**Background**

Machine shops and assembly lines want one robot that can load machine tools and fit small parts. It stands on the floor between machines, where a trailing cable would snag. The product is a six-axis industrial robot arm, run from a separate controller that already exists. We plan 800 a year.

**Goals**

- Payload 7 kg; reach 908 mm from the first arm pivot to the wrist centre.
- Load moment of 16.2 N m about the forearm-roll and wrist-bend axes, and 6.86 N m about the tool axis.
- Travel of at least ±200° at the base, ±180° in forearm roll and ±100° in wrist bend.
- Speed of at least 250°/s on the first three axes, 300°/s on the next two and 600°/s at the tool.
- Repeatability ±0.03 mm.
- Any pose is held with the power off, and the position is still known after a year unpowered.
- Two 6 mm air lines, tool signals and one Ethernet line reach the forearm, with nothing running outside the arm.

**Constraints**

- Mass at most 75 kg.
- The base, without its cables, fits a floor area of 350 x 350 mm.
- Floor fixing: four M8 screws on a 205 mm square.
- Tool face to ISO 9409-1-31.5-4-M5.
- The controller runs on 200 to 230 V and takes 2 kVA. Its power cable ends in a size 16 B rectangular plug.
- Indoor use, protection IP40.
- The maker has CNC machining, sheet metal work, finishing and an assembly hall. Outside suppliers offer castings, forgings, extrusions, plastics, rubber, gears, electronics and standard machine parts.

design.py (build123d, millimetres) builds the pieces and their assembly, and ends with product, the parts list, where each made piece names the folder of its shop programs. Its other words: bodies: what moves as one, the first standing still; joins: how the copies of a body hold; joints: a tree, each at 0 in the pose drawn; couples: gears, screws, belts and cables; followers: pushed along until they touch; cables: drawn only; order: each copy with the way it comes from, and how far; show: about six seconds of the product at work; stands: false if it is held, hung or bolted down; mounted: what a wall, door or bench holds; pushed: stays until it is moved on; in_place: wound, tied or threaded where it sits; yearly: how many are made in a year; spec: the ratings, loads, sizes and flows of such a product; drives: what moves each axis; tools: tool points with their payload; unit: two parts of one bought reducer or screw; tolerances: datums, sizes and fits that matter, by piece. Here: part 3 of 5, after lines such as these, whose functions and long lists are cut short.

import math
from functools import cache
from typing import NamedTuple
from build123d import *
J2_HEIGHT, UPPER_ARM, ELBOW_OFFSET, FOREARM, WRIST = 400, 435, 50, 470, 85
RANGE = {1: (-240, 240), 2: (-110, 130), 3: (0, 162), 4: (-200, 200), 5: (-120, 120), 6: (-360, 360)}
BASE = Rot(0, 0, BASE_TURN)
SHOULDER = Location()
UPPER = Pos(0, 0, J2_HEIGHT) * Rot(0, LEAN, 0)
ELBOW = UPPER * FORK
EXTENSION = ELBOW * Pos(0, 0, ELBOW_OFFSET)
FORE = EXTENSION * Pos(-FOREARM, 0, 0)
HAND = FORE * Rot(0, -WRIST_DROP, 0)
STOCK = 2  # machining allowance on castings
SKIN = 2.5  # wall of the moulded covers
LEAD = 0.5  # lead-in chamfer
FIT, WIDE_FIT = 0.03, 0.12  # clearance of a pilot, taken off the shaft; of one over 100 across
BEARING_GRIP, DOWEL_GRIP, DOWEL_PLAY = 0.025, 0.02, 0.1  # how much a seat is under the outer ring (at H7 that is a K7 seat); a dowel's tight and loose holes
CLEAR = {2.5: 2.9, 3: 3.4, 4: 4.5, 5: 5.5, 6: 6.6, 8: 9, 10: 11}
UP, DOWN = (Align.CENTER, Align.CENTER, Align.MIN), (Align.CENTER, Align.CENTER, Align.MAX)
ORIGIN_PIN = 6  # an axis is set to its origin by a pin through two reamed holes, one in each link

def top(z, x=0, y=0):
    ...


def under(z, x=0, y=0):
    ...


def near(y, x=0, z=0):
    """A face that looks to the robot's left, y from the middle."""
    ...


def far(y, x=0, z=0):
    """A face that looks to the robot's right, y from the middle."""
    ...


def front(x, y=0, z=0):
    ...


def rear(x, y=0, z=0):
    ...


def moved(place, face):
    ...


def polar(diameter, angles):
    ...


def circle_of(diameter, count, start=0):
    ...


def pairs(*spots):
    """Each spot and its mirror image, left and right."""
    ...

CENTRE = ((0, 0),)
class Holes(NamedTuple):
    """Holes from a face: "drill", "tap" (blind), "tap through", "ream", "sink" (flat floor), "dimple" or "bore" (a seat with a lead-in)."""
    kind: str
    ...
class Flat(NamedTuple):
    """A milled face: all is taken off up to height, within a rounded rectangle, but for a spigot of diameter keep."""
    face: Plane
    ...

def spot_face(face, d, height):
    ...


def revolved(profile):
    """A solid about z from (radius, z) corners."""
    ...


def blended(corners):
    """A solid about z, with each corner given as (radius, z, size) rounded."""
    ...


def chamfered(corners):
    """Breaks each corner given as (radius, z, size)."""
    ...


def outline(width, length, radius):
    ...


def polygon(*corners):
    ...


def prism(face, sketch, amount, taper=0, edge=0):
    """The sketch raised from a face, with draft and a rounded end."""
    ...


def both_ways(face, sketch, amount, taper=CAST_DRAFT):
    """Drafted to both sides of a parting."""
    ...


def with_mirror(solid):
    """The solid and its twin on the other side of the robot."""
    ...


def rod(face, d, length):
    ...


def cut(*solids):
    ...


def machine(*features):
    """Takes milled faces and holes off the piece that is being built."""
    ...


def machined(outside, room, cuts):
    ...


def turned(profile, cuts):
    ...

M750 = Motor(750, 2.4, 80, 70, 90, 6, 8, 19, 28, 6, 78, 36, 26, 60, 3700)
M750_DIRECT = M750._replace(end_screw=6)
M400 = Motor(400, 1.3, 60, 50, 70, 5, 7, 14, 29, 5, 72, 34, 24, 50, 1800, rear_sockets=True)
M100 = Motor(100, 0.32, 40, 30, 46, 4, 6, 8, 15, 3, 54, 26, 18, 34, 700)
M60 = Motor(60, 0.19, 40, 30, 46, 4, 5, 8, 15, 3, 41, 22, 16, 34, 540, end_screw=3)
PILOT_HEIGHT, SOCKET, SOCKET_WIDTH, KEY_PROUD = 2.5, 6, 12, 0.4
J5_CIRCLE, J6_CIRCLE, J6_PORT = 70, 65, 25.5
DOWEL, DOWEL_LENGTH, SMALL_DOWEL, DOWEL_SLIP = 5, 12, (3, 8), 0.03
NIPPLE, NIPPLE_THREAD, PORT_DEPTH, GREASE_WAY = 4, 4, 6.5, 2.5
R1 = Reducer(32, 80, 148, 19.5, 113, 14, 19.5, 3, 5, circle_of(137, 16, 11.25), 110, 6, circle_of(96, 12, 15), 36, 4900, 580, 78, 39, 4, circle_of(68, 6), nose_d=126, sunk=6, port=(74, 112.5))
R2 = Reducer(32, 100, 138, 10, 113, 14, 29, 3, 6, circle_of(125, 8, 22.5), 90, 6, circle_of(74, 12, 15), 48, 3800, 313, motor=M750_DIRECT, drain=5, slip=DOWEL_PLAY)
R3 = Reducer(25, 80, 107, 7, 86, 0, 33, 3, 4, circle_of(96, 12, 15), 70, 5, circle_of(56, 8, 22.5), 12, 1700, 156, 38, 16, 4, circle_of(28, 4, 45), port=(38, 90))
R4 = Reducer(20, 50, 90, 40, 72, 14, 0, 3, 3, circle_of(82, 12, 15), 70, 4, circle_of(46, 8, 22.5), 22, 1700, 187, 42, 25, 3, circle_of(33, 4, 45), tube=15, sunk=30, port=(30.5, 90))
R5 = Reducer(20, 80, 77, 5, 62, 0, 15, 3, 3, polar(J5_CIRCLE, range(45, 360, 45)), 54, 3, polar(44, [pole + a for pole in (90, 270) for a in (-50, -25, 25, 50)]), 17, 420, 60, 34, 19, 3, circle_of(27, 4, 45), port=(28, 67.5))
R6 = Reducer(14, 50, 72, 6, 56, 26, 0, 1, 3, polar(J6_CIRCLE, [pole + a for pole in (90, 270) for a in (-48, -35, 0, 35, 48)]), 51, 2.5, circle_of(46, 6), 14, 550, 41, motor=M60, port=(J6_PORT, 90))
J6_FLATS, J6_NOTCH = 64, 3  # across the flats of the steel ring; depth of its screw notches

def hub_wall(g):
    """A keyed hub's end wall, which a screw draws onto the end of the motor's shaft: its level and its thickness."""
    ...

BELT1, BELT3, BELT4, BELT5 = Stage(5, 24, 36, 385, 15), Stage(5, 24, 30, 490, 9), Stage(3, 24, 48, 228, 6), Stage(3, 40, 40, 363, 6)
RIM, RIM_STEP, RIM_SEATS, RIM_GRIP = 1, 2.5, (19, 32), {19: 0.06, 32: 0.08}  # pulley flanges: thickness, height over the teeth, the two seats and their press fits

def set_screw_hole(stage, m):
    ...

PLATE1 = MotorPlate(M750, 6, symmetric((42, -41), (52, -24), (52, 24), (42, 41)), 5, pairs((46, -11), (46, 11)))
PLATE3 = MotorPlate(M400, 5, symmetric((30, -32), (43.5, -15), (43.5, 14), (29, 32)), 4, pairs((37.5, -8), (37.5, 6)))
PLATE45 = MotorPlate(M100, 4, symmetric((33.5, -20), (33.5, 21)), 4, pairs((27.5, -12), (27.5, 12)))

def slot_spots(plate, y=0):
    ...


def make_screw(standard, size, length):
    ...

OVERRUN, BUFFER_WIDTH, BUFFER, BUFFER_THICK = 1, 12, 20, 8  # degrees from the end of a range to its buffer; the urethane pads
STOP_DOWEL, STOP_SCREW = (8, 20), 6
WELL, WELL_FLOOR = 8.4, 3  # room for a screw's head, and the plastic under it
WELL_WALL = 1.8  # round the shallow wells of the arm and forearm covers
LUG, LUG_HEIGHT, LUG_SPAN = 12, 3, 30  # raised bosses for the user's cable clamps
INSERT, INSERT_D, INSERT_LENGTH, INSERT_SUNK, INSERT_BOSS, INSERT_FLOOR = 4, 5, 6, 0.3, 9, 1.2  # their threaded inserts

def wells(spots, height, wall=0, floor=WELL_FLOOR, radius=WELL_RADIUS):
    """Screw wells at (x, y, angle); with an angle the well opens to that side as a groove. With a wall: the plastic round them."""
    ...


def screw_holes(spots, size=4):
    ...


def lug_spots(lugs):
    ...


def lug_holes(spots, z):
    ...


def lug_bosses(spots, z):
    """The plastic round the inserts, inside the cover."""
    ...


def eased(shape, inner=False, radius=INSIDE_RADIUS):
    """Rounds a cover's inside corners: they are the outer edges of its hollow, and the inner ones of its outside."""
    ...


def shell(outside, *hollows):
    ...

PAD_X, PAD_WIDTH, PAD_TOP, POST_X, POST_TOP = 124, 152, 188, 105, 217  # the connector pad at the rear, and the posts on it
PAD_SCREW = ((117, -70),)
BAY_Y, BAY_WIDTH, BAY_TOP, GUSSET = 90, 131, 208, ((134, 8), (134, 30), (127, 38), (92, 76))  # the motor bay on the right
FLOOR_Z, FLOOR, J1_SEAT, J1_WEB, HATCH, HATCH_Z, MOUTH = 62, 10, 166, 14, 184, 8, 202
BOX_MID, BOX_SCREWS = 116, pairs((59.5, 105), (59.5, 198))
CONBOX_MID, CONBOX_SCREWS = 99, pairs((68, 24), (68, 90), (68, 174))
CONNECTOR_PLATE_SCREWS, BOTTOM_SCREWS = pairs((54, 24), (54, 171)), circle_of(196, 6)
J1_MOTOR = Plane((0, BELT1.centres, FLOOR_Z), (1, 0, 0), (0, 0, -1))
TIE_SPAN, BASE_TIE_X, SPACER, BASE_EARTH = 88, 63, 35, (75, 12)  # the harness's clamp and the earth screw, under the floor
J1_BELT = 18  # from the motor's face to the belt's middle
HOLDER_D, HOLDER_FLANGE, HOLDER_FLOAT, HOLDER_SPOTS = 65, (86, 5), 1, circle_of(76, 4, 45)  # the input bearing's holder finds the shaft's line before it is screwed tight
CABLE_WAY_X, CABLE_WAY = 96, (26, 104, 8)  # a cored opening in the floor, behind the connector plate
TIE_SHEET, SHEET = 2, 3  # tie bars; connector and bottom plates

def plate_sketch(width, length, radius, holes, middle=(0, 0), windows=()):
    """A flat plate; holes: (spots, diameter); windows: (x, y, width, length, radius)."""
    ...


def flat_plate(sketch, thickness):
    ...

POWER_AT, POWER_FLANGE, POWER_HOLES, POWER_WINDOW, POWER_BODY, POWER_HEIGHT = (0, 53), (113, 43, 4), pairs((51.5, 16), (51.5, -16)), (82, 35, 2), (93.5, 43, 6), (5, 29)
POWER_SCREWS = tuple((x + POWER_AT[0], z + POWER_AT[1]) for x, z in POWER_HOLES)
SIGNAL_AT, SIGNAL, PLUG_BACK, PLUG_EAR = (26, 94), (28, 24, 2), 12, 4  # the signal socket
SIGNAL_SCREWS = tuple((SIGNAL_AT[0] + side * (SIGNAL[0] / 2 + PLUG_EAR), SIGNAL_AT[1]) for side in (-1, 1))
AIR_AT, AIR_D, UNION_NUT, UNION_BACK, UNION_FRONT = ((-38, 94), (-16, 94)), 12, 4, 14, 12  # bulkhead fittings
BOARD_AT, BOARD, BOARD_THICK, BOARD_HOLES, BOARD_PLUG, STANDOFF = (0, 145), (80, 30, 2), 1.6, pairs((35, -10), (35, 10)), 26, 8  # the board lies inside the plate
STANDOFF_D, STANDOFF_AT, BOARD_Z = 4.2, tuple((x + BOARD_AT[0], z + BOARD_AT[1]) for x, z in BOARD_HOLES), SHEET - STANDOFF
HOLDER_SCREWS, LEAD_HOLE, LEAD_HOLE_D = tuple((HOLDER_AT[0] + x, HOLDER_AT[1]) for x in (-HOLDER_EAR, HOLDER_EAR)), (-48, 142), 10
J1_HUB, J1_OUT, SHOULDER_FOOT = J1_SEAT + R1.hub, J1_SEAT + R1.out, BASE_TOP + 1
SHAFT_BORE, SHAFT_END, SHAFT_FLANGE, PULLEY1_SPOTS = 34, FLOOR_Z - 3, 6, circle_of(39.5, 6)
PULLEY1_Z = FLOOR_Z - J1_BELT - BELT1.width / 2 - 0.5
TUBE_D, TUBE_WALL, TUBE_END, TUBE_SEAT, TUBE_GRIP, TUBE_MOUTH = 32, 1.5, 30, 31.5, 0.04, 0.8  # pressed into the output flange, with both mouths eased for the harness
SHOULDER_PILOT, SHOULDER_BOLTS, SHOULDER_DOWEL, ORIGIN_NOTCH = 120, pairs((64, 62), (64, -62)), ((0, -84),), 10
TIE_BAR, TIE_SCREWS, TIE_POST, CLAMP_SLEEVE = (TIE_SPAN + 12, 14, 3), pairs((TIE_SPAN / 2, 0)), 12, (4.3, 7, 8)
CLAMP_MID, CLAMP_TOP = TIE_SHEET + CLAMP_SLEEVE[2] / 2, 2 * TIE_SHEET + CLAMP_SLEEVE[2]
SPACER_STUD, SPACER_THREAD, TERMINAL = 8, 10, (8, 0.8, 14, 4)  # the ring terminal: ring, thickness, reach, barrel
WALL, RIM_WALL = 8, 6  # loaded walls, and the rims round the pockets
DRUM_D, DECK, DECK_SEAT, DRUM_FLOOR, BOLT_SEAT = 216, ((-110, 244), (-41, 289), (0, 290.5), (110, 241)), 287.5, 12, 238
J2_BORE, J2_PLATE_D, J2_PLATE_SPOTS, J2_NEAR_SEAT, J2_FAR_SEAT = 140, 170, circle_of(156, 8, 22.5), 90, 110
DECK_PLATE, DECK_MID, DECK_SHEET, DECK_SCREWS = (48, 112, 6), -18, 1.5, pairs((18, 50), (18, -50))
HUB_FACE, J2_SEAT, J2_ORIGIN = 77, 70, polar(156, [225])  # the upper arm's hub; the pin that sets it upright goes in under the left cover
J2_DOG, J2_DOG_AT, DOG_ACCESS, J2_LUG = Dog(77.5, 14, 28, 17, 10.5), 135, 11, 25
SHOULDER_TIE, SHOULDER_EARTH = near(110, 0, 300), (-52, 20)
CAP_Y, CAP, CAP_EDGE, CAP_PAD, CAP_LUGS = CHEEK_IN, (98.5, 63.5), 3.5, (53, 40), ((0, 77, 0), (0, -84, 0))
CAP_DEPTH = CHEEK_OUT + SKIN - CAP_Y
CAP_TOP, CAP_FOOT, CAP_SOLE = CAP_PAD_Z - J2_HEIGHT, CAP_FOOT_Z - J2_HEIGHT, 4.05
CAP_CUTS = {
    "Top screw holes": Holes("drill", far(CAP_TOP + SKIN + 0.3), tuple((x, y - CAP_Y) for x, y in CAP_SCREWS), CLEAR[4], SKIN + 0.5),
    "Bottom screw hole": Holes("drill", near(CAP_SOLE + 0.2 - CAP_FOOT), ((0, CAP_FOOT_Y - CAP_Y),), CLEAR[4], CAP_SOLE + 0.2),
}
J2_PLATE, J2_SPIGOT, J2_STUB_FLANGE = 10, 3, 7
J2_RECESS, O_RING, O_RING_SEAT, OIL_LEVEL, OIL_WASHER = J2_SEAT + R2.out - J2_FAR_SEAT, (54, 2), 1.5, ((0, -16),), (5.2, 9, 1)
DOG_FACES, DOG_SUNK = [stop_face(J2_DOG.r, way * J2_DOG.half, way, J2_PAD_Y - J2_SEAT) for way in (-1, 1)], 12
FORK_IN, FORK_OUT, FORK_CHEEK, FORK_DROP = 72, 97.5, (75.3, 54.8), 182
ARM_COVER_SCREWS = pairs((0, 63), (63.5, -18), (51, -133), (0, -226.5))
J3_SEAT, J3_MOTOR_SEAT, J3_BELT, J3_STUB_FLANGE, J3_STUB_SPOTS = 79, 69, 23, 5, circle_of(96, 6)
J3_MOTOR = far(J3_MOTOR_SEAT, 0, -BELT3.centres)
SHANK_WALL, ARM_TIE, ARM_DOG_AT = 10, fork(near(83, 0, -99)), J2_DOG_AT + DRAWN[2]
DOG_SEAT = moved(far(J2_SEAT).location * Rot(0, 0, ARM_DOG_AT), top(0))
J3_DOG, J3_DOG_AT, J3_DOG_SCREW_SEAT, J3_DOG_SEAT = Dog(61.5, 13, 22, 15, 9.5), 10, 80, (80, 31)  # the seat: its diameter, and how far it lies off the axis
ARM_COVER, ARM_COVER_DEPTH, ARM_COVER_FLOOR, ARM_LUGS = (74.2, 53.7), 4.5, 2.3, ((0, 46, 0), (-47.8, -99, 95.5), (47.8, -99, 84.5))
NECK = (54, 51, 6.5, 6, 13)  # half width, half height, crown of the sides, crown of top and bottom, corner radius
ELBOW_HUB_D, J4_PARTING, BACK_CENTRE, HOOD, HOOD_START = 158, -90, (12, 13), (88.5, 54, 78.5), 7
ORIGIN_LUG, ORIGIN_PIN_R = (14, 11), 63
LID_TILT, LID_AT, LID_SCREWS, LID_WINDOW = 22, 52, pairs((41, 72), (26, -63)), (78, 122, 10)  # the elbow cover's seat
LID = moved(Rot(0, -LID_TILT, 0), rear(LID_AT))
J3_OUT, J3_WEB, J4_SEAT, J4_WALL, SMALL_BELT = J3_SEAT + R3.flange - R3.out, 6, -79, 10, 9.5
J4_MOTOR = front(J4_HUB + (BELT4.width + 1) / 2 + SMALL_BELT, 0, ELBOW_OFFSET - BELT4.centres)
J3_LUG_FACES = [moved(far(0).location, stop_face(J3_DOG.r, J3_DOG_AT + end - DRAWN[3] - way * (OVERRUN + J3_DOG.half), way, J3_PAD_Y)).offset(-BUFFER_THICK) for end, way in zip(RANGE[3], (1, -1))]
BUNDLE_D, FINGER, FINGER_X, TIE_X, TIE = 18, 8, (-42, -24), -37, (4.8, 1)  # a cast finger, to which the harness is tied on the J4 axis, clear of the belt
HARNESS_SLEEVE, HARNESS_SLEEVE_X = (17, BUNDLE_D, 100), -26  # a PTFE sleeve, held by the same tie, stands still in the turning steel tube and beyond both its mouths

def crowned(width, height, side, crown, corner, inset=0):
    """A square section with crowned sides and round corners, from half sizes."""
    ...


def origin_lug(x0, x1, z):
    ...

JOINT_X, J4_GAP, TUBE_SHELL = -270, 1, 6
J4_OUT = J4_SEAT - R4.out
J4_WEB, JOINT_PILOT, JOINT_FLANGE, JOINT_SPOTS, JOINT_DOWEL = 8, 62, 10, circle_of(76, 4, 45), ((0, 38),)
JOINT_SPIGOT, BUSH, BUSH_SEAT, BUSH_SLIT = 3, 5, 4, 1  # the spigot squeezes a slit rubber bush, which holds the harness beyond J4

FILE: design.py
EXTENSION_CUTS = {
    "Rear face": Flat(rear(J4_PARTING - J4_GAP, 0, -10), 140, 160, 0, STOCK),
    "Reducer clearance": spot_face(rear(J4_OUT + 2), R4.flange_d + 2, J4_PARTING - J4_GAP - J4_OUT - 2),
    "Output pilot": Holes("bore", rear(J4_OUT + 2), CENTRE, R4.output_d, 2),
    "Output screw holes": Holes("drill", rear(J4_OUT), R4.output_spots, CLEAR[R4.output_screw], J4_WEB),
    "Output dowel hole": R4.dowel_hole(rear(J4_OUT), J4_WEB + STOCK),
    "Origin pin hole": Holes("ream", rear(J4_PARTING - J4_GAP), ((0, -ORIGIN_PIN_R),), ORIGIN_PIN, ORIGIN_LUG[1]),
    "Front face": Flat(front(JOINT_X), 140, 140, 0, STOCK),
    "Forearm pilot": Holes("bore", front(JOINT_X), CENTRE, JOINT_PILOT, JOINT_SPIGOT + BUSH_SEAT),
    "Harness way": Holes("sink", front(JOINT_X + JOINT_SPIGOT + BUSH_SEAT), CENTRE, JOINT_PILOT - 4, JOINT_FLANGE - JOINT_SPIGOT - BUSH_SEAT),
    "Forearm threads": Holes("tap through", front(JOINT_X), JOINT_SPOTS, 5, JOINT_FLANGE),
    "Dowel hole": Holes("ream", front(JOINT_X), JOINT_DOWEL, DOWEL - DOWEL_GRIP, JOINT_FLANGE),
    "Output screw seats": Holes("sink", front(J4_OUT - J4_WEB - STOCK), R4.output_spots, 11, STOCK),
}


@cache
def extension_outside():
    start = J4_PARTING - J4_GAP + STOCK
    with BuildPart() as extension:
        add(prism(front(start), crowned(*NECK), start - JOINT_X + STOCK))
        add(origin_lug(start - STOCK - ORIGIN_LUG[1], start, 0))
    return extension.part


@cache
def extension_room():
    inner, start, web = crowned(*NECK, TUBE_SHELL), J4_PARTING - J4_GAP - TUBE_SHELL, J4_OUT - J4_WEB - STOCK
    with BuildPart() as room:
        add(prism(front(start), inner, start - J4_OUT - 2 - STOCK))
        add(prism(front(web), inner, web - JOINT_X - JOINT_FLANGE))
        add([rod(rear(start - 1), R4.flange_d - 4, 30), rod(front(start), 28, 60), rod(front(JOINT_X + 20), JOINT_PILOT - 7, 45)])
    return room.part


def make_forearm_extension():
    return machined(extension_outside(), extension_room(), EXTENSION_CUTS)


# ================================================================ forearm, about the wrist centre, and J5
FORE_END = FOREARM + JOINT_X
FORE_SECTIONS = ((0, (64, 47.5, 3.5, 4, 9)), (160, (63.5, 50.5, 3.5, 4.5, 10)), (187, (58.5, 51, 4.5, 5, 11)), (FORE_END, NECK))
SIDE, SIDE_END, THROAT, CHEEK5_IN, CHEEK5_FLOOR, FORE_WALL = 50, 186, 72, 37.5, 47, 5.5
NEAR_COVER_SCREWS = ((-J5_CIRCLE / 2, 0, None), (64, 35.5, None), (64, -35.5, None), (180, 34.5, 0), (180, -34.5, 0))
FAR_COVER_SCREWS = ((-80, 34.5, 0), (-80, -34.5, 0), (-180, 34.5, 180), (-180, -34.5, 180))
FORE_STUDS, STUD_D, STUD_TOP = ((101.5, 30.5), (101.5, -30.5)), 11, 65
TOP_SEAT, TOP_PLATE, TOP_MID, TOP_SHEET, TOP_SCREWS, CAP_AT, CAP_D = 50, (117, 72, 5), 132.5, 1.5, pairs((51.5, 30), (51.5, -30)), -30, 22
BOTTOM_PAD, BOTTOM_CAP_D, BOTTOM_WALL = under(-51, 174, -24), 16, 7  # a capped way out for the hand's lines, in the underside
CHEEK_BOSS, CHEEK_BOSS_AT, CHEEK_MARK = (11, 47), (68, -43.6), top(46, 6, -43)  # diameter and height of the bosses beside the middle cover screws; the dimple over the J5 axis
J5_SEAT, ACCESS_D, RIGHT_WALL = 43, 9, 43
# The hand's air, signals and Ethernet end on an angle under the top plate, above the J5 motor. Their mouths face forward, toward the top grommet
SERVICE_X, SERVICE_Z, SERVICE_ANGLE, SERVICE_HEIGHT, SERVICE_SCREWS = 145, 30, (50, 75, 5), 20, ((112, 34), (136, 34))
SERVICE_Y = {"Air 1": 28, "Air 2": 11, "Hand signals": -6, "Ethernet": -23}
BARREL_D, WRIST_HALF, WRIST_FACE, WRIST_TOP, WRIST_LOW, WRIST_RIDGE = 92, 35, 45, 33, -42, 0.5  # the wrist; its top and underside rise to a ridge at the parting
LAND_WIDTH, LAND_TOP = 26, WRIST_TOP + WRIST_RIDGE + 1.2  # a raised land on the wrist's top carries the grease plug
# The J5 stop: the wrist's underside and top meet two pads on a lug in the throat
J5_PAD_AT, J5_LUG = 42, (50, 12, 22)  # the lug: its tip, half width and half height
J5_LUG_FACES = [moved(Rot(0, -RANGE[5][1] - OVERRUN, 0), top(WRIST_LOW - WRIST_RIDGE - BUFFER_THICK, -J5_PAD_AT)), moved(Rot(0, -RANGE[5][0] + OVERRUN, 0), under(LAND_TOP + BUFFER_THICK, -J5_PAD_AT))]
J5_ORIGIN = (-36, -35.5)  # the pin hole in the wrist's side; it meets the cheek's with the hand straight down, behind the cover
# The two J6 leads are screened and jacketed. A saddle grips them side by side, a guard carries them over the J5 pulley, and an acetal tube with round mouths lines the reducer's bore
J6_LEAD, SADDLE_X, SADDLE, SADDLE_Y, SADDLE_SCREWS = 3.2, 66, (8, 20), 57, ((0, -13.5), (0, 13.5))
GUARD, GUARD_MID, GUARD_SHEET, GUARD_SCREWS, GUARD_SPACER = (66, 34, 5), 17, 1, ((45, -12.5), (45, 12.5)), (3.2, 6, 10)
GUARD_Y = CHEEK5_FLOOR + GUARD_SPACER[2]
J5_MOTOR = Plane((BELT5.centres, -J5_SEAT, 0), (0, 0, 1), (0, -1, 0))

FOREARM_CUTS = {
    "Spigot end": spot_face(rear(FORE_END + JOINT_SPIGOT), JOINT_PILOT + 20, STOCK),
    "Rear face": Flat(rear(FORE_END), 140, 140, 0, JOINT_SPIGOT, JOINT_PILOT - FIT),
    "Screw holes": Holes("drill", rear(FORE_END), JOINT_SPOTS, CLEAR[5], JOINT_FLANGE),
    "Dowel hole": Holes("ream", rear(FORE_END), JOINT_DOWEL, DOWEL + DOWEL_PLAY, JOINT_FLANGE),
    "Screw seat": spot_face(front(FORE_END - JOINT_FLANGE), 87, 3),
    "Left rim": Flat(near(SIDE, SIDE_END - 130), 260, 140, 0, 12),
    "Reducer seat": spot_face(near(J5_SEAT), R5.flange_d + 2, SIDE - J5_SEAT),
    "Reducer pilot": Holes("bore", near(J5_SEAT), CENTRE, R5.body_d, J5_SEAT - CHEEK5_IN),
    "Reducer threads": Holes("tap through", near(J5_SEAT), tuple((-x, z) for x, z in R5.flange_spots), R5.flange_screw, J5_SEAT - CHEEK5_IN),
    "Origin pin hole": Holes("ream", near(CHEEK5_FLOOR), ((-J5_ORIGIN[1], J5_ORIGIN[0]),), ORIGIN_PIN, CHEEK5_FLOOR - CHEEK5_IN),
    "Nose thread": Holes("tap through", near(J5_SEAT), (NEAR_COVER_SCREWS[0][:2],), 4, J5_SEAT - CHEEK5_IN),
    "Motor plate seat": Flat(near(J5_SEAT, BELT5.centres), 50, 70, 5, CHEEK5_FLOOR - J5_SEAT),
    "Motor plate threads": Holes("tap through", J5_MOTOR, slot_spots(PLATE45), 4, J5_SEAT - CHEEK5_IN),
    "Saddle threads": Holes("tap through", near(CHEEK5_FLOOR, SADDLE_X), SADDLE_SCREWS, 3, CHEEK5_FLOOR - CHEEK5_IN),
    "Guard threads": Holes("tap through", near(CHEEK5_FLOOR), GUARD_SCREWS, 3, CHEEK5_FLOOR - CHEEK5_IN),
    "Left cover threads": Holes("tap", near(SIDE), tuple(s[:2] for s in NEAR_COVER_SCREWS[1:]), 4, 8),
    "Right rim": Flat(far(SIDE, SIDE_END - 70), 140, 140, 0, 12),
    "Right cover threads": Holes("tap through", far(SIDE), tuple(s[:2] for s in FAR_COVER_SCREWS), 4, 9),
    "Service bracket holes": Holes("drill", far(SIDE), tuple((-x, z) for x, z in SERVICE_SCREWS), CLEAR[3], SIDE - RIGHT_WALL + 1),
    "Top plate seat": Flat(top(TOP_SEAT, TOP_MID - 4), TOP_PLATE[0] + 10, TOP_PLATE[1] + 20, 5, 3),
    "Top plate threads": Holes("tap through", top(TOP_SEAT, TOP_MID), TOP_SCREWS, 4, 9),
    "Driver holes": Holes("drill", front(THROAT), JOINT_SPOTS, ACCESS_D, FORE_WALL + 0.5),  # a 250 mm bit reaches the joint screws through these, before the wrist goes on
    "Bottom cap hole": Holes("drill", BOTTOM_PAD, CENTRE, BOTTOM_CAP_D, BOTTOM_WALL + 0.5),
    "Mark": Holes("dimple", CHEEK_MARK, CENTRE, 3, 2),
}


@cache
def forearm_skin(inset=0):
    with BuildPart() as skin:
        loft([rear(x) * crowned(*size, inset) for x, size in FORE_SECTIONS], ruled=True)
        with BuildSketch(rear(0)):
            add(crowned(*FORE_SECTIONS[0][1], inset))
            Rectangle(200, 100, align=(Align.CENTER, Align.MIN), mode=Mode.SUBTRACT)
        revolve(axis=Axis.Y, revolution_arc=180)
    return skin.part


def block(x0, x1, y0, y1, z=60):
    return prism(top(-z, (x0 + x1) / 2, (y0 + y1) / 2), outline(x1 - x0, y1 - y0, 0), 2 * z)


@cache
def forearm_outside():
    with BuildPart() as forearm:
        add(forearm_skin())
        add([prism(rear(FORE_END), crowned(*NECK), STOCK), rod(rear(FORE_END), JOINT_PILOT + 4, JOINT_SPIGOT + STOCK)])
        add(prism(top(TOP_SEAT - 8, TOP_MID), outline(TOP_PLATE[0] + 2, TOP_PLATE[1] + 2, TOP_PLATE[2]), 8 + STOCK, 2))
        add(prism(BOTTOM_PAD.offset(-4), outline(BOTTOM_CAP_D + 9, BOTTOM_CAP_D + 9, BOTTOM_CAP_D / 2 + 4.5), 4, 3))
        add(both_ways(top(0, *CHEEK_BOSS_AT), outline(CHEEK_BOSS[0], CHEEK_BOSS[0], CHEEK_BOSS[0] / 2), CHEEK_BOSS[1]))
        cut(*with_mirror(block(-60, SIDE_END - STOCK, SIDE + STOCK, 70)), block(-60, THROAT, -CHEEK5_IN, 70))
        add(block(J5_LUG[0], THROAT, -J5_LUG[1], J5_LUG[1], J5_LUG[2]) - [prism(face, outline(80, 40, 0), 40) for face in J5_LUG_FACES])
    return forearm.part


@cache
def forearm_room():
    inner = forearm_skin(FORE_WALL)
    bosses = [rod(near(CHEEK5_IN, x, z), 13, 30) for x, z, _ in NEAR_COVER_SCREWS[1:]]
    with BuildPart() as room:
        add(inner & block(THROAT + FORE_WALL, FORE_END - JOINT_FLANGE - STOCK, -CHEEK5_IN, RIGHT_WALL))
        add((inner & block(-60, SIDE_END - 8, -SIDE - 4, -CHEEK5_FLOOR)) - bosses)
        add([rod(near(CHEEK5_IN - 1), R5.body_d - 6, 20), rod(rear(FORE_END - 20), JOINT_PILOT - 8, 45)])
        add(prism(near(CHEEK5_IN - 1, BELT5.centres - 6), outline(72, 44, 6), 20))
        add(prism(far(SIDE - 10, 131), outline(88, 56, 8), 25))
        add(prism(top(TOP_SEAT - 15, TOP_MID), outline(TOP_PLATE[0] - 32, TOP_PLATE[1] - 16, 8), 25))
    return room.part


def make_forearm():
    return machined(forearm_outside(), forearm_room(), FOREARM_CUTS)


def side_cover_body(face, x0, x1, inset):
    """The forearm's skin beyond a side face, with drafted ends."""
    return (face.location.inverse() * forearm_skin(inset)) & prism(top(-1 if inset else 0, (x0 + x1) / 2), outline(x1 - x0 - 2 * inset, 160, 0), 20, 3)


NEAR_COVER, FAR_COVER = (near(SIDE), -70, SIDE_END - 0.6), (far(SIDE), 0.6 - SIDE_END, -THROAT)


@cache
def near_cover_outside():
    with BuildPart() as cover:
        add(side_cover_body(*NEAR_COVER, 0))
        add([prism(top(9.5, x, z), outline(STUD_D, STUD_D, STUD_D / 2), STUD_TOP - SIDE - 9.5, 10, 1.2) for x, z in FORE_STUDS])
        cut(*wells(NEAR_COVER_SCREWS, 20), *lug_holes(FORE_STUDS, STUD_TOP - SIDE - LUG_HEIGHT))
    return cover.part


def make_forearm_cover_left():
    with BuildPart() as cover:
        add(shell(near_cover_outside(), eased(side_cover_body(*NEAR_COVER, SKIN)) - wells(NEAR_COVER_SCREWS, 20, WELL_WALL) - lug_bosses(FORE_STUDS, STUD_TOP - SIDE - LUG_HEIGHT)))
        add(rod(under(0, *NEAR_COVER_SCREWS[0][:2]), 7, SIDE - J5_SEAT - R5.flange))  # the nose screw's post stands on the reducer
        cut(*screw_holes(NEAR_COVER_SCREWS))
    return cover.part


@cache
def far_cover_outside():
    return shell(side_cover_body(*FAR_COVER, 0), *wells(FAR_COVER_SCREWS, 20))


def make_forearm_cover_right():
    return shell(far_cover_outside(), eased(side_cover_body(*FAR_COVER, SKIN) - wells(FAR_COVER_SCREWS, 20, WELL_WALL), radius=WELL_WALL / 2), *screw_holes(FAR_COVER_SCREWS))


def top_plate_sketch():
    return plate_sketch(*TOP_PLATE, [(TOP_SCREWS, CLEAR[4]), (((CAP_AT, 0),), CAP_D)])


def make_top_plate():
    return flat_plate(top_plate_sketch(), TOP_SHEET)


@cache
def make_grommet(hole, wall, lip, bore=0):
    """Blind unless it has a bore; the wall lies below z = 0."""
    r = hole / 2
    return revolved([(bore / 2, 1.2), (r + lip - 1, 1.2), (r + lip, 0), (r, 0), (r, -wall), (r + lip / 3, -wall), (r - 0.5, -wall - 1.5), (r - 1.5, -wall - 1.5), (r - 1.5, 0), (bore / 2, 0)])


def make_lead_saddle():
    """Drawn shut on its lining."""
    slot = SADDLE_Y - CHEEK5_FLOOR
    with BuildPart() as saddle:
        Box(*SADDLE, slot + J6_LEAD, align=UP)
        add(prism(top(0), outline(7, 2 * SADDLE_SCREWS[1][1] + 7, 3.5), 2))
        cut(prism(rear(-SADDLE[0] / 2, 0, slot), outline(2 * J6_LEAD, J6_LEAD, J6_LEAD / 2), SADDLE[0]))
        machine(Holes("sink", top(2), SADDLE_SCREWS, CLEAR[3], 2))
    return saddle.part


def lead_guard_sketch():
    return plate_sketch(*GUARD, [(GUARD_SCREWS, CLEAR[3]), (CENTRE, R5.bore + 1)], (GUARD_MID, 0))


def make_lead_guard():
    return flat_plate(lead_guard_sketch(), GUARD_SHEET)


LEAD_TUBE_BORE, LEAD_TUBE_GRIP, LEAD_TUBE_END = 13, 0.08, J5_SEAT + R5.flange - GUARD_Y - GUARD_SHEET - 0.2  # pressed into the J5 output up to its collar, it ends just beyond the guard
LEAD_TUBE = [(LEAD_TUBE_BORE / 2, R5.out + 1, 2), (R5.bore / 2 + 1.5, R5.out + 1), (R5.bore / 2 + 1.5, R5.out), ((R5.bore + LEAD_TUBE_GRIP) / 2, R5.out), ((R5.bore + LEAD_TUBE_GRIP) / 2, R5.levels[2] + 2),
             (R5.bore / 2 - 0.5, R5.levels[2]), (R5.bore / 2 - 0.5, LEAD_TUBE_END), (LEAD_TUBE_BORE / 2, LEAD_TUBE_END, 1.2)]


def make_j5_lead_tube():
    return blended(LEAD_TUBE)


SERVICE_CORNER = (SERVICE_X + SERVICE_ANGLE[2], RIGHT_WALL)
SERVICE_CUTS = {
    "Socket holes": Holes("drill", rear(SERVICE_CORNER[0], 0, SERVICE_Z), tuple((y, 0) for y in SERVICE_Y.values()), AIR_D + 0.2, SERVICE_ANGLE[2]),
    "Threads": Holes("tap through", far(RIGHT_WALL), tuple((-x, z) for x, z in SERVICE_SCREWS), 3, SERVICE_ANGLE[2]),
}


def make_service_bracket():
    foot, web, wall = SERVICE_ANGLE
    with BuildPart() as bracket:
        with BuildSketch(top(SERVICE_Z, *SERVICE_CORNER)):
            Rectangle(foot, wall, align=Align.MAX)
            Rectangle(wall, web, align=Align.MAX)
        extrude(amount=SERVICE_HEIGHT / 2, both=True)
        machine(*SERVICE_CUTS.values())
    return bracket.part


# ================================================================ wrist, and J6
SLEEVE_PLATE, SLEEVE, SLEEVE_D, SLEEVE_CONE, SLEEVE_SPOTS = 6, 23, (65, 72), 18, pairs((28.5, 28), (28.5, -28))
J5_OUT, J5_WEB, WRIST_LID_D, WRIST_LID_SPOTS = J5_SEAT + R5.flange - R5.out, 4, 89, circle_of(81, 3, 180)
WRIST_WALL, J6_PILOT, MOTOR_WAY = 11, R6.back - SLEEVE + 0.1, (54, 44, 14)  # the front wall, the reducer's pilot in it, and the opening for the motor
GREASE_TOP = ((-38.5, 0),)  # a way leads from this plug to the port in the back of the J6 reducer
WRIST_FINGER, WRIST_FINGER_AT, WRIST_FINGER_END, WRIST_TIE, WRIST_TIE_RISE = 7, (3, -31), 5, (2.5, 1), 3.8  # a cast finger under the J6 motor, to which its leads are tied
WRIST_CUTS = {
    "Front face": Flat(front(-WRIST_FACE), 110, 120, 0, STOCK + 0.5),
    "Reducer pilot": Holes("bore", front(-WRIST_FACE), CENTRE, R6.body_d, J6_PILOT),
    "Motor way": Flat(front(WRIST_WALL - WRIST_FACE + 0.3), *MOTOR_WAY, WRIST_WALL + 0.3),
    "Grease way": Holes("drill", front(J6_PILOT - WRIST_FACE), ((0, J6_PORT),), GREASE_WAY, 3.5),
    "Housing threads": Holes("tap", front(-WRIST_FACE), SLEEVE_SPOTS, 4, 7),
    "Left face": Flat(near(WRIST_HALF), 130, 130, 0, STOCK),
    "Reducer clearance": spot_face(near(J5_OUT + 2), R5.body_d + 2, WRIST_HALF - J5_OUT - 2),
    "Output pilot": Holes("bore", near(J5_OUT + 2), CENTRE, R5.output_d, 2),
    "Lead way": Holes("sink", near(J5_OUT), CENTRE, 36, J5_WEB + STOCK),
    "Output screw holes": Holes("drill", near(J5_OUT), R5.output_spots, CLEAR[R5.output_screw], J5_WEB),
    "Output dowel hole": R5.dowel_hole(near(J5_OUT), J5_WEB + STOCK),
    "Origin pin hole": Holes("ream", near(WRIST_HALF), (J5_ORIGIN,), ORIGIN_PIN, 7),
    "Right face": Flat(far(WRIST_HALF), 130, 130, 0, STOCK),
    "Output screw seat": spot_face(far(J5_WEB - J5_OUT), 53, STOCK),
    "Cover threads": Holes("tap", far(WRIST_HALF), WRIST_LID_SPOTS, 3, 5.5),
    "Top plug thread": Holes("tap", top(LAND_TOP), GREASE_TOP, 4, 9, countersink=9),
}


def wrist_sketch(d, face, high, low):
    with BuildSketch() as sketch:
        Circle(d / 2)
        with Locations((-face / 2, (high + low) / 2)):
            Rectangle(face, high - low)
        with Locations((-face - 10, 0)):
            Rectangle(20, d, mode=Mode.SUBTRACT)
        fillet(sketch.vertices().filter_by_position(Axis.X, 1 - face, 0), 2)
    return sketch.sketch


@cache
def wrist_outside():
    face = WRIST_FACE + STOCK + 0.5
    with BuildPart() as wrist:
        add(both_ways(near(0), wrist_sketch(BARREL_D + 1, face, WRIST_TOP + WRIST_RIDGE, WRIST_LOW - WRIST_RIDGE), WRIST_HALF + STOCK))
        add(both_ways(near(0), polygon((-face, 20), (-20, 20), (-20, LAND_TOP), (-face, LAND_TOP)), LAND_WIDTH / 2))
    return wrist.part


@cache
def wrist_room():
    floor, inner = J5_OUT - J5_WEB + 1.5, WRIST_FACE - WRIST_WALL
    with BuildPart() as room:
        add(prism(near(9 - WRIST_HALF), wrist_sketch(BARREL_D - 9, inner, WRIST_TOP - RIM_WALL, WRIST_LOW + 12), floor + WRIST_HALF - 9))
        cut(rod(far(-floor), 50, 1.5 + STOCK), prism(far(-floor, *WRIST_FINGER_AT), outline(WRIST_FINGER, WRIST_FINGER, WRIST_FINGER / 2), floor + WRIST_FINGER_END, edge=1.5))
        add([rod(far(20), 2 * inner + 4, 35), prism(front(-25), outline(*[size - 6 for size in MOTOR_WAY]), 45), rod(near(15), 26, 20), rod(near(J5_OUT + 2 + STOCK), R5.body_d - 3, 25)])
    return room.part


def make_wrist_housing():
    return machined(wrist_outside(), wrist_room(), WRIST_CUTS)


def wrist_cover_sketch():
    return plate_sketch(WRIST_LID_D, WRIST_LID_D, WRIST_LID_D / 2, [(WRIST_LID_SPOTS, CLEAR[3])])


def make_wrist_cover():
    return flat_plate(wrist_cover_sketch(), TOP_SHEET)


SLEEVE_BLANK_D, SLEEVE_OUTLINE, SLEEVE_MID = 108, (2 * WRIST_HALF, WRIST_TOP - WRIST_LOW, 3), (WRIST_TOP + WRIST_LOW) / 2
SLEEVE_PROFILE = chamfered([(R6.body_d / 2, SLEEVE, LEAD), (SLEEVE_D[1] / 2, SLEEVE), (SLEEVE_D[1] / 2, SLEEVE_CONE), (SLEEVE_D[0] / 2, SLEEVE_PLATE), (SLEEVE_BLANK_D / 2, SLEEVE_PLATE), (SLEEVE_BLANK_D / 2, 0), (R6.body_d / 2, 0, LEAD)])
SLEEVE_CUTS = {
    "Flat, left": Flat(top(SLEEVE_PLATE, J6_FLATS / 2 + 6), 12, 80, 6, SLEEVE),
    "Flat, right": Flat(top(SLEEVE_PLATE, -J6_FLATS / 2 - 6), 12, 80, 6, SLEEVE),
    "Screw holes": Holes("drill", top(SLEEVE_PLATE), SLEEVE_SPOTS, CLEAR[4], SLEEVE_PLATE),
    "Reducer threads": Holes("tap", top(SLEEVE), R6.flange_spots, R6.flange_screw, 6),
}


def make_j6_housing():
    with BuildPart() as housing:
        add(revolved(SLEEVE_PROFILE))
        cut(rod(top(0), SLEEVE_BLANK_D + 2, SLEEVE_PLATE) - prism(top(0, 0, SLEEVE_MID), outline(*SLEEVE_OUTLINE), SLEEVE_PLATE))
        machine(*SLEEVE_CUTS.values())
    return housing.part


J6_SEAT = WRIST_FACE + SLEEVE
TOOL_THICK, TOOL_STEP, TOOL_RIM = WRIST - J6_SEAT - R6.out, 4, 53
NICKEL = 0.005  # on the tool flange, whose fits leave room for it, and have the standard's sizes once plated
TOOL_SPIGOT, TOOL_RECESS, TOOL_PIN, TOOL_CIRCLE = 40 - 2 * NICKEL, 20 + 2 * NICKEL, 5 + 2 * NICKEL, 31.5  # ISO 9409-1-31.5-4-M5: the spigot stands 6 above the rim, the recess is 6 deep
TOOL_FLANGE = chamfered([(0, TOOL_THICK - 6), (TOOL_RECESS / 2, TOOL_THICK - 6), (TOOL_RECESS / 2, TOOL_THICK, LEAD), (TOOL_SPIGOT / 2, TOOL_THICK, LEAD), (TOOL_SPIGOT / 2, TOOL_STEP), (TOOL_RIM / 2, TOOL_STEP, 0.3), (TOOL_RIM / 2, 0),
                         ((R6.bore - FIT) / 2, 0), ((R6.bore - FIT) / 2, -2, LEAD), (0, -2)])
TOOL_CUTS = {  # J6 is set to its origin by a gauge that takes the pin hole and lies on a flat of the reducer's ring
    "Tool threads": Holes("tap through", top(TOOL_THICK), circle_of(TOOL_CIRCLE, 4, 45), 5, TOOL_THICK),
    "Pin hole": Holes("ream", top(TOOL_THICK), polar(TOOL_CIRCLE, [90]), TOOL_PIN, TOOL_THICK),
    "Screw holes": Holes("drill", top(TOOL_STEP), R6.output_spots, CLEAR[R6.output_screw], TOOL_STEP),
    "Output dowel hole": R6.dowel_hole(top(TOOL_STEP), TOOL_STEP),
    "Counterbores": Holes("sink", top(TOOL_STEP), R6.output_spots, 2 * R6.output_screw, R6.output_screw),
}


def make_tool_flange():
    return turned(TOOL_FLANGE, TOOL_CUTS)


# ================================================================ where the drives stand
def on(frame, face, turn=0):
    return frame * face.location * Rot(0, 0, turn)


J2_AXIS = Pos(0, 0, J2_HEIGHT)
PLATE_AT = {1: on(BASE, J1_MOTOR), 3: on(ELBOW, J3_MOTOR), 4: on(ELBOW, J4_MOTOR), 5: on(FORE, J5_MOTOR)}
MOTOR_AT = {1: PLATE_AT[1], 2: on(UPPER, far(J2_SEAT - R2.back), 180), 3: PLATE_AT[3] * Rot(0, 0, -90), 4: PLATE_AT[4] * Rot(0, 0, 90), 5: PLATE_AT[5] * Rot(0, 0, -90), 6: on(HAND, front(R6.back - J6_SEAT), 180)}
GEAR_AT = {1: on(BASE, top(J1_SEAT)), 2: on(UPPER, far(J2_SEAT)), 3: on(ELBOW, near(-J3_SEAT - R3.flange)), 4: on(EXTENSION, front(J4_SEAT)), 5: on(FORE, far(-J5_SEAT - R5.flange)), 6: on(HAND, front(-J6_SEAT))}
OUTPUT_AT = {**GEAR_AT, 1: on(SHOULDER, top(J1_SEAT)), 2: on(J2_AXIS, far(J2_SEAT)), 5: on(HAND, far(-J5_SEAT - R5.flange))}
INPUT_AT = {**GEAR_AT, 2: GEAR_AT[2] * Rot(0, 0, 180), 6: GEAR_AT[6] * Rot(0, 0, 180)}
MOTORS = {1: M750, 2: M750_DIRECT, 3: M400, 4: M100, 5: M100, 6: M60}
GEARS = {1: R1, 2: R2, 3: R3, 4: R4, 5: R5, 6: R6}
STAGES = {1: BELT1, 3: BELT3, 4: BELT4, 5: BELT5}
PLATES = {1: PLATE1, 3: PLATE3, 4: PLATE45, 5: PLATE45}
BELT_OUT = {1: J1_BELT, 3: J3_BELT, 4: SMALL_BELT, 5: SMALL_BELT}
PULLEY_AT = {j: MOTOR_AT[j] * Pos(0, 0, BELT_OUT[j]) for j in STAGES}
BELT_AT = {j: PLATE_AT[j] * Pos(0, STAGES[j].centres, BELT_OUT[j]) for j in STAGES}
HUB_AT = {j: on(GEAR_AT[j], under(GEARS[j].hub)) for j in (3, 4, 5)}
PANEL = on(BASE, rear(PAD_X))
DOG_AT, BLOCK_AT = on(UPPER, DOG_SEAT), on(ELBOW, far(FORK_IN - J3_DOG.height), J3_DOG_AT)
BUFFER_AT = [on(frame, face) for frame, faces in ((DOG_AT, DOG_FACES), (ELBOW, J3_LUG_FACES), (FORE, J5_LUG_FACES)) for face in faces]
OIL_PLUG_AT = [on(J2_AXIS, far(J2_FAR_SEAT + J2_PLATE)) * Pos(*OIL_LEVEL[0]), on(OUTPUT_AT[2], R2.drain_tap.face) * Pos(*R2.drain_tap.spots[0])]
SERVICE_AT = {name: on(FORE, front(SERVICE_X, y, SERVICE_Z)) for name, y in SERVICE_Y.items()}
OUTPUT_DOWEL_AT = {j: OUTPUT_AT[j] * Pos(*g.dowel_spots[0], g.out - g.dowel[1] / 2) for j, g in GEARS.items()}
NIPPLE_AT = {j: on(GEAR_AT[j], GEARS[j].port_tap.face) for j in STAGES}
TOOL = on(HAND, front(-J6_SEAT - R6.out))
LINKS = ("base", "shoulder", "upper arm", "elbow", "forearm", "wrist", "flange")
CARRIER = {1: "base", 2: "upper arm", 3: "upper arm", 4: "elbow", 5: "forearm", 6: "wrist"}  # the link that carries motor and circular spline


def flange_places(j):
    half = STAGES[j].width / 2 + 0.5
    return [PULLEY_AT[j] * Pos(0, 0, half), PULLEY_AT[j] * Pos(0, 0, -half - RIM)]


class Screws(NamedTuple):
    body: str
    size: float
    length: float
    places: list
    standard: str = "ISO4762"


def at(frame, face, spots):
    """Places on the face that the heads bear on."""
    return [on(frame, face) * Pos(spot[0], spot[1]) for spot in spots]


def set_screw(j, length):
    return Screws(f"J{j} rotor", set_screw_hole(STAGES[j], MOTORS[j]).d, length, at(PULLEY_AT[j], front(-MOTORS[j].shaft / 2 - length), CENTRE), "ISO4026")


def cap_screws(cover):
    return at(cover, far(CAP_TOP + SKIN + 0.1), CAP_CUTS["Top screw holes"].spots) + at(cover, near(CAP_SOLE - CAP_FOOT), CAP_CUTS["Bottom screw hole"].spots)


CAP_AT_SIDES = [on(J2_AXIS, near(CAP_Y)), on(J2_AXIS, far(CAP_Y))]
ARM_COVER_AT = [on(ELBOW, near(FORK_OUT)), on(ELBOW, far(FORK_OUT))]
TIE_AT = [on(SHOULDER, SHOULDER_TIE), on(UPPER, ARM_TIE), on(BASE, under(FLOOR_Z - SPACER, BASE_TIE_X), 90)]
INSERT_AT = [place for covers, level, spots in ((CAP_AT_SIDES, CAP_DEPTH + LUG_HEIGHT, lug_spots(CAP_LUGS)), (ARM_COVER_AT, ARM_COVER_DEPTH + LUG_HEIGHT, lug_spots(ARM_LUGS)), ([on(FORE, near(SIDE))], STUD_TOP - SIDE, FORE_STUDS))
             for cover in covers for place in at(cover, top(level - INSERT_SUNK), spots)]
EARTH_AT = [on(BASE, under(FLOOR_Z, *BASE_EARTH), 180), TIE_AT[0] * Pos(*SHOULDER_EARTH) * Rot(0, 0, -90)]
# Screws of drives, joints and stops are class 12.9, set with medium thread lock; the grease plug goes in with thread sealant. Those of the PC-ABS covers and the earth screws go in dry.
SCREWS = {
    "Bottom plate screw": Screws("base", 4, 8, at(BASE, under(HATCH_Z - SHEET), BOTTOM_SCREWS)),
    "Connector plate screw": Screws("base", 4, 8, at(PANEL, top(SHEET), CONNECTOR_PLATE_SCREWS)),
    "Pad screw": Screws("base", 4, 6, at(BASE, top(PAD_TOP), PAD_SCREW)),
    "Socket screw": Screws("base", 3, 6, at(PANEL, top(SHEET + 3), SIGNAL_SCREWS + HOLDER_SCREWS)),
    "Power socket screw": Screws("base", 4, 8, at(PANEL, top(SHEET + POWER_HEIGHT[0]), POWER_SCREWS)),
    "Board screw": Screws("base", 3, 6, at(PANEL, under(BOARD_Z - BOARD_THICK), STANDOFF_AT)),
    "Connector cover screw": Screws("base", 4, 12, at(PANEL, top(SHEET + WELL_FLOOR), CONBOX_SCREWS)),
    "Motor cover screw": Screws("base", 4, 10, at(BASE, far(BAY_Y + WELL_FLOOR), BOX_SCREWS)),
    "J1 hub screw": Screws("J1 input", R1.hub_screw, 12, at(BASE, under(J1_HUB - SHAFT_FLANGE), R1.hub_spots)),
    "J1 pulley screw": Screws("J1 input", 3, 30, at(BASE, under(PULLEY1_Z), PULLEY1_SPOTS)),
    "Holder screw": Screws("base", 4, 12, at(BASE, under(FLOOR_Z - HOLDER_FLANGE[1]), HOLDER_SPOTS)),
    **{f"J{j} reducer screw": Screws(CARRIER[j], GEARS[j].flange_screw, length, at(GEAR_AT[j], top(GEARS[j].flange - GEARS[j].sunk), GEARS[j].flange_spots)) for j, length in ((1, 25), (2, 20), (4, 20))},
    "J2 dog screw": Screws("upper arm", STOP_SCREW, 30, at(DOG_AT, top(J2_DOG.height - DOG_SUNK), J2_DOG.screws())),
    "J3 stop screw": Screws("upper arm", STOP_SCREW, 20, at(ELBOW, far(J3_DOG_SCREW_SEAT), J3_DOG.screws(J3_DOG_AT))),

    **{f"J{j} end screw": Screws(f"J{j} rotor", MOTORS[j].end_screw, length, at(INPUT_AT[j], top(sum(hub_wall(GEARS[j]))), CENTRE)) for j, length in ((2, 16), (6, 8))},
    **{f"J{j} reducer screw": Screws(CARRIER[j], GEARS[j].flange_screw, length, [GEAR_AT[j] * Pos(*spot) * Rot(0, 180, 0) for spot in GEARS[j].flange_spots]) for j, length in ((3, 14), (5, 10))},
    "J6 reducer screw": Screws("wrist", R6.flange_screw, 8, at(GEAR_AT[6], top(R6.flange - J6_NOTCH), R6.flange_spots)),
    **{f"J{j} output screw": Screws(LINKS[j - (j == 2)], GEARS[j].output_screw, length, at(OUTPUT_AT[j], top(GEARS[j].out + grip), GEARS[j].output_spots))
       for j, grip, length in ((1, SHOULDER_FOOT + 3 - J1_OUT, 25), (2, J2_PLATE - J2_RECESS, 16), (3, J3_WEB, 14), (4, J4_WEB, 16), (5, J5_WEB, 10), (6, TOOL_STEP - R6.output_screw, 6))},
    **{f"J{j} motor screw": Screws(CARRIER[j], MOTORS[j].screw, length, at(MOTOR_AT[j], under(-MOTORS[j].flange), MOTORS[j].spots)) for j, length in ((1, 14), (2, 20), (3, 12), (4, 10), (5, 10), (6, 12))},
    **{f"J{j} plate screw": Screws(CARRIER[j], PLATES[j].screw, length, at(PLATE_AT[j], under(0) if j in (1, 4) else top(PLATES[j].thickness), PLATES[j].slots)) for j, length in ((1, 16), (3, 12), (4, 10), (5, 10))},
    **{f"J{j} pulley screw": Screws(f"J{j} input", GEARS[j].hub_screw, length, at(HUB_AT[j], top(STAGES[j].width + 1 - GEARS[j].hub_screw), GEARS[j].hub_spots)) for j, length in ((3, 12), (4, 10), (5, 10))},
    **{f"J{j} set screw": set_screw(j, length) for j, length in ((1, 6), (3, 8), (4, 5), (5, 5))},
    "Shoulder bolt": Screws("shoulder", 10, 30, at(SHOULDER, top(BOLT_SEAT), SHOULDER_BOLTS)),
    "Deck screw": Screws("shoulder", 4, 8, at(SHOULDER, top(DECK_SEAT + DECK_SHEET, DECK_MID), DECK_SCREWS)),
    "J2 plate screw": Screws("shoulder", 6, 20, at(J2_AXIS, far(J2_FAR_SEAT + J2_PLATE), J2_PLATE_SPOTS)),
    "J2 stub screw": Screws("shoulder", 6, 16, at(J2_AXIS, near(J2_NEAR_SEAT + J2_STUB_FLANGE), J2_PLATE_SPOTS)),
    "Shoulder cover screw": Screws("shoulder", 4, 10, cap_screws(CAP_AT_SIDES[0]) + cap_screws(CAP_AT_SIDES[1]), "ISO7380"),
    **{f"{name} tie bar screw": Screws(body, 4, 20, at(clamp, top(CLAMP_TOP), TIE_SCREWS), "ISO7380") for name, body, clamp in zip(("Shoulder", "Arm", "Base"), ("shoulder", "upper arm", "base"), TIE_AT)},
    "Base earth screw": Screws("base", 4, 8, at(EARTH_AT[0], top(TERMINAL[1]), CENTRE)),
    "Shoulder earth screw": Screws("shoulder", 4, 6, at(EARTH_AT[1], top(TERMINAL[1]), CENTRE)),
    "J2 oil plug": Screws("shoulder", R2.drain, 8, [place * Pos(0, 0, OIL_WASHER[2]) for place in OIL_PLUG_AT]),
    "Saddle screw": Screws("forearm", 3, 10, at(FORE, near(CHEEK5_FLOOR + 2, SADDLE_X), SADDLE_SCREWS)),
    "Guard screw": Screws("forearm", 3, 20, at(FORE, near(GUARD_Y + GUARD_SHEET), GUARD_SCREWS), "ISO7380"),
    "J3 stub screw": Screws("upper arm", 4, 12, at(ELBOW, near(J3_SEAT + J3_STUB_FLANGE), J3_STUB_SPOTS)),
    "Arm cover screw": Screws("upper arm", 4, 10, [place for cover in ARM_COVER_AT for place in at(cover, top(ARM_COVER_FLOOR), ARM_COVER_SCREWS)], "ISO7380"),
    "Elbow cover screw": Screws("elbow", 4, 10, at(ELBOW, LID.offset(WELL_FLOOR), LID_SCREWS)),
    "Forearm joint screw": Screws("forearm", 5, 20, at(FORE, front(FORE_END - JOINT_FLANGE), JOINT_SPOTS)),
    "Service bracket screw": Screws("forearm", 3, 12, at(FORE, far(SIDE), SERVICE_CUTS["Threads"].spots)),
    "Nose screw": Screws("forearm", 4, 16, at(FORE, near(SIDE + WELL_FLOOR), NEAR_COVER_SCREWS[:1])),
    "Forearm cover screw": Screws("forearm", 4, 10, at(FORE, near(SIDE + WELL_FLOOR), NEAR_COVER_SCREWS[1:]) + at(FORE, far(SIDE + WELL_FLOOR), FAR_COVER_SCREWS)),
    "Top plate screw": Screws("forearm", 4, 8, at(FORE, top(TOP_SEAT + TOP_SHEET, TOP_MID), TOP_SCREWS)),
    "Wrist cover screw": Screws("wrist", 3, 6, at(HAND, far(WRIST_HALF + TOP_SHEET), WRIST_LID_SPOTS)),
    "J6 housing screw": Screws("wrist", 4, 12, at(HAND, front(-WRIST_FACE - SLEEVE_PLATE), SLEEVE_SPOTS)),
    "Grease plug": Screws("wrist", 4, 8, at(HAND, top(LAND_TOP), GREASE_TOP), "ISO10642"),
}


def screws(name):
    s = SCREWS[name]
    return [place * make_screw(s.standard, s.size, s.length) for place in s.places]


# ================================================================ harness
# Between the J4 tube and the bush the leads lie side by side in a loose coil, like a clock spring, which J4 winds and unwinds: 290 of lead on 137 of length
COIL_X, COIL_D, COIL_TURN, COIL_STEPS, BUSH_CIRCLE = (J4_OUT - 2, JOINT_X + JOINT_SPIGOT + BUSH + 1), 54, 630, 16, 32


class Lead(NamedTuple):
    """Its place in the J1 tube (x, y), and its angle in the bush beyond J4, if it goes so far."""
    name: str
    d: float
    packed: tuple
    angle: float = None

    @property
    def in_bush(self):
        return polar(BUSH_CIRCLE, [self.angle])[0]

    def coiled(self, share):
        """Its place in the extension, that share of the way along the coil."""
        eased = lambda t: (1 - math.cos(math.pi * t)) / 2
        end = HARNESS_SLEEVE[0] - 0.6 - self.d if share < 0.5 else BUSH_CIRCLE
        y, z = polar(end + (COIL_D - end) * eased(2 * share), [self.angle - COIL_TURN * (1 - eased(share))])[0]
        return Vector(COIL_X[0] + share * (COIL_X[1] - COIL_X[0]), y, z)


def lanes(leads, gap):
    """Where each lead lies when they lie flat, side by side."""
    edge, out = -(sum(lead.d + gap for lead in leads) - gap) / 2, {}
    for lead in leads:
        out[lead.name], edge = edge + lead.d / 2, edge + lead.d + gap
    return out


INNER, OUTER, BETWEEN = circle_of(12.8, 6), circle_of(22, 6, 30), circle_of(24, 3)
FOREARM_LEADS = [Lead("Air 2", 6, INNER[3], 82), Lead("Air 1", 6, (0, 0), 10), Lead("Hand signals", 4, INNER[4], 135), Lead("Ethernet", 4.5, BETWEEN[1], 178), Lead("J6 encoder", J6_LEAD, INNER[2], 216),
                 Lead("J6 power", J6_LEAD, OUTER[4], 246), Lead("J5 encoder", 3.5, OUTER[1], 318), Lead("J5 power", 4, INNER[5], 281)]
ARM_LEADS = [Lead("J3 power", 5, OUTER[2]), Lead("J3 encoder", 4, OUTER[3]), *FOREARM_LEADS, Lead("J4 power", 4, INNER[0]), Lead("J4 encoder", 3.5, INNER[1]), Lead("J2 encoder", 4, OUTER[0]), Lead("J2 power", 5, OUTER[5])]
LEADS = [Lead("Shoulder earth", 3, BETWEEN[0]), *ARM_LEADS]
LANE = {"Shoulder earth": -33, **lanes(ARM_LEADS, 0.35)}
CLAMPED, LINER, LINER_GRIP = lanes(LEADS, 0.8), (TIE_SPAN - CLAMP_SLEEVE[1] - 1, CLAMP_SLEEVE[2] / 2, 8), 0.5  # the liner: length, height, width; how much its notches are under the leads
FRAMES = {"base": BASE, "shoulder": SHOULDER, "upper arm": UPPER, "elbow": ELBOW, "forearm": FORE, "wrist": HAND}
X, Y, Z, BACK, LEFT, DOWNWARD = (1, 0, 0), (0, 1, 0), (0, 0, 1), (-1, 0, 0), (0, -1, 0), (0, 0, -1)


def point(frame, spot):
    return [round(v, 3) for v in (frame * Pos(*spot)).position]


def way(frame, direction):
    return [round(v, 5) for v in ((frame * Pos(*direction)).position - frame.position).normalized()]


def stop(body, spot, direction, frame=None):
    frame = FRAMES[body] if frame is None else frame
    return [body, point(frame, spot), way(frame, direction)]


def motor_end(j, name, side):
    """A lead's last point, on the motor's power or encoder socket, coming along that direction of the motor."""
    socket = Vector(MOTORS[j].sockets["encoder" in name])
    reach = SOCKET / 2 if side[0] and not MOTORS[j].rear_sockets else SOCKET_WIDTH / 2 - ("encoder" in name and bool(side[2]))
    return stop(CARRIER[j], tuple(socket - Vector(side) * reach), side, MOTOR_AT[j])


def panel_spot(name):
    """Power and earth leads start on the large socket, signal leads on the small one, hoses on their unions."""
    if name.startswith("Air"):
        return *AIR_AT[name == "Air 1"], SHEET - UNION_BACK
    k, power = int(name[1]) - 1 if name[0] == "J" else 6 + (name[0] in "BE"), "power" in name or "earth" in name
    (x, z), (across, up) = POWER_AT if power else SIGNAL_AT, (28 - 8 * k, 0) if power else (9 - 6 * (k % 4), 5 - 9 * (k // 4))
    return x + across, z + up, SHEET - PLUG_BACK


def panel_end(name):
    return stop("base", panel_spot(name), DOWNWARD, PANEL)


def terminal_end(body, place):
    return stop(body, (0, TERMINAL[2], TERMINAL[3] / 2), LEFT, place)


def clamped(k, body, name, heading=1):
    """Into a clamp, and out of it."""
    return [stop(body, (CLAMPED[name], heading * side * TIE_BAR[1] / 2, CLAMP_MID), (0, heading, 0), TIE_AT[k]) for side in (-1, 1)]


def j2_loop(name):
    """A free loop under the left cover, which pays out as the motor turns with the arm."""
    x = MOTORS[2].sockets["encoder" in name][0]
    bow = [stop("shoulder", (u, -111, J2_HEIGHT + v), (-v, 0, u)) for u, v in polar(2 * (x + 32), (-35, 20))]
    return [*bow, stop("shoulder", (x + 4, -108, J2_HEIGHT + x + 6), BACK), stop("shoulder", (x - 18, -106, J2_HEIGHT + 19), DOWNWARD), stop("upper arm", (x, -80, 0), Y), motor_end(2, name, Z)]


def route(lead):
    name, (u, v), lane = lead.name, lead.packed, LANE[lead.name]
    a, b, _ = (BASE.inverse() * Pos(u, v)).position
    first, (across, high, _) = CLAMPED[name], panel_spot(name)
    points = [panel_end(name), *[stop("base", (CABLE_WAY_X - 2, (3 * across + first) / 4, high - 19), (0, (first - across) / 70, -1))] * (high > FLOOR_Z + FLOOR), *clamped(2, "base", name, -1),
              stop("base", (a + 20, b * 0.7 + first * 0.3, 14), (-1, (b - first) / 45, 0.2)), stop("base", (a, b, TUBE_END + 4), Z),
              stop("shoulder", (u, v, SHOULDER_FOOT + 4), Z), stop("shoulder", (u * 1.3, -32, 258 + v), LEFT), stop("shoulder", (lane * 0.9, -88, 262), LEFT)]
    if "earth" in name:
        return points + [stop("shoulder", (-22, -103, 282), Z), stop("shoulder", (-22, -104, 306), Z), terminal_end("shoulder", EARTH_AT[1])]
    points += clamped(0, "shoulder", name)
    if name.startswith("J2"):
        return points + j2_loop(name)
    high = math.sqrt(48.5 ** 2 - lane ** 2)
    points += [stop("shoulder", (lane, -120, 345), Z), stop("upper arm", (lane, -90, high), Y), stop("upper arm", (lane, -64, high), Y), stop("upper arm", (lane + 4, -38, high + 30), Z)]
    if name.startswith("J3"):
        return points + [stop("upper arm", (lane / 2, -46, -FORK_DROP - 70), Z, ELBOW), motor_end(3, name, BACK)]
    points += [stop("upper arm", (lane, -54, -FORK_DROP - 50), Z, ELBOW), stop("upper arm", (lane, -86, -FORK_DROP + 22), Z, ELBOW), *clamped(1, "upper arm", name),
               stop("upper arm", (lane, -95, -52), Z, ELBOW), stop("upper arm", (lane, -95.5, -21), Z, ELBOW), stop("upper arm", (lane, -74.5, 0), Y, ELBOW), stop("elbow", (lane, -56, 0), Y)]
    if name.startswith("J4"):
        return points + [motor_end(4, name, Y)]
    _, y, z = lead.coiled(0)
    points += [stop("elbow", (0.6 * lane + 18, -18, 22), (0.2, 0.3, 0.8)), *[stop("elbow", (x, y, ELBOW_OFFSET + z), BACK) for x in (FINGER_X[1] + 6, FINGER_X[0] - 4)], *coil(lead),
               stop("forearm", (FORE_END + JOINT_SPIGOT - 1, *lead.in_bush), BACK)]
    if name.startswith("J5"):
        return points + [motor_end(5, name, BACK)]
    if name.startswith("J6"):
        return points + j6_route(lead)
    start, end = Vector(FORE_END + JOINT_SPIGOT - 1, *lead.in_bush), Vector(SERVICE_X + UNION_BACK, SERVICE_Y[name], SERVICE_Z)
    chord = (end - start).normalized()
    return points + [stop("forearm", tuple((start + end) / 2), tuple(Vector(X) - chord * 2 * chord.X)), stop("forearm", tuple(end), BACK)]


def coil(lead):
    shares = [k / COIL_STEPS for k in range(COIL_STEPS + 1)]
    return [stop("forearm", tuple(lead.coiled(t)), tuple((lead.coiled(t + 1e-4) - lead.coiled(t - 1e-4)).normalized()), EXTENSION) for t in shares]
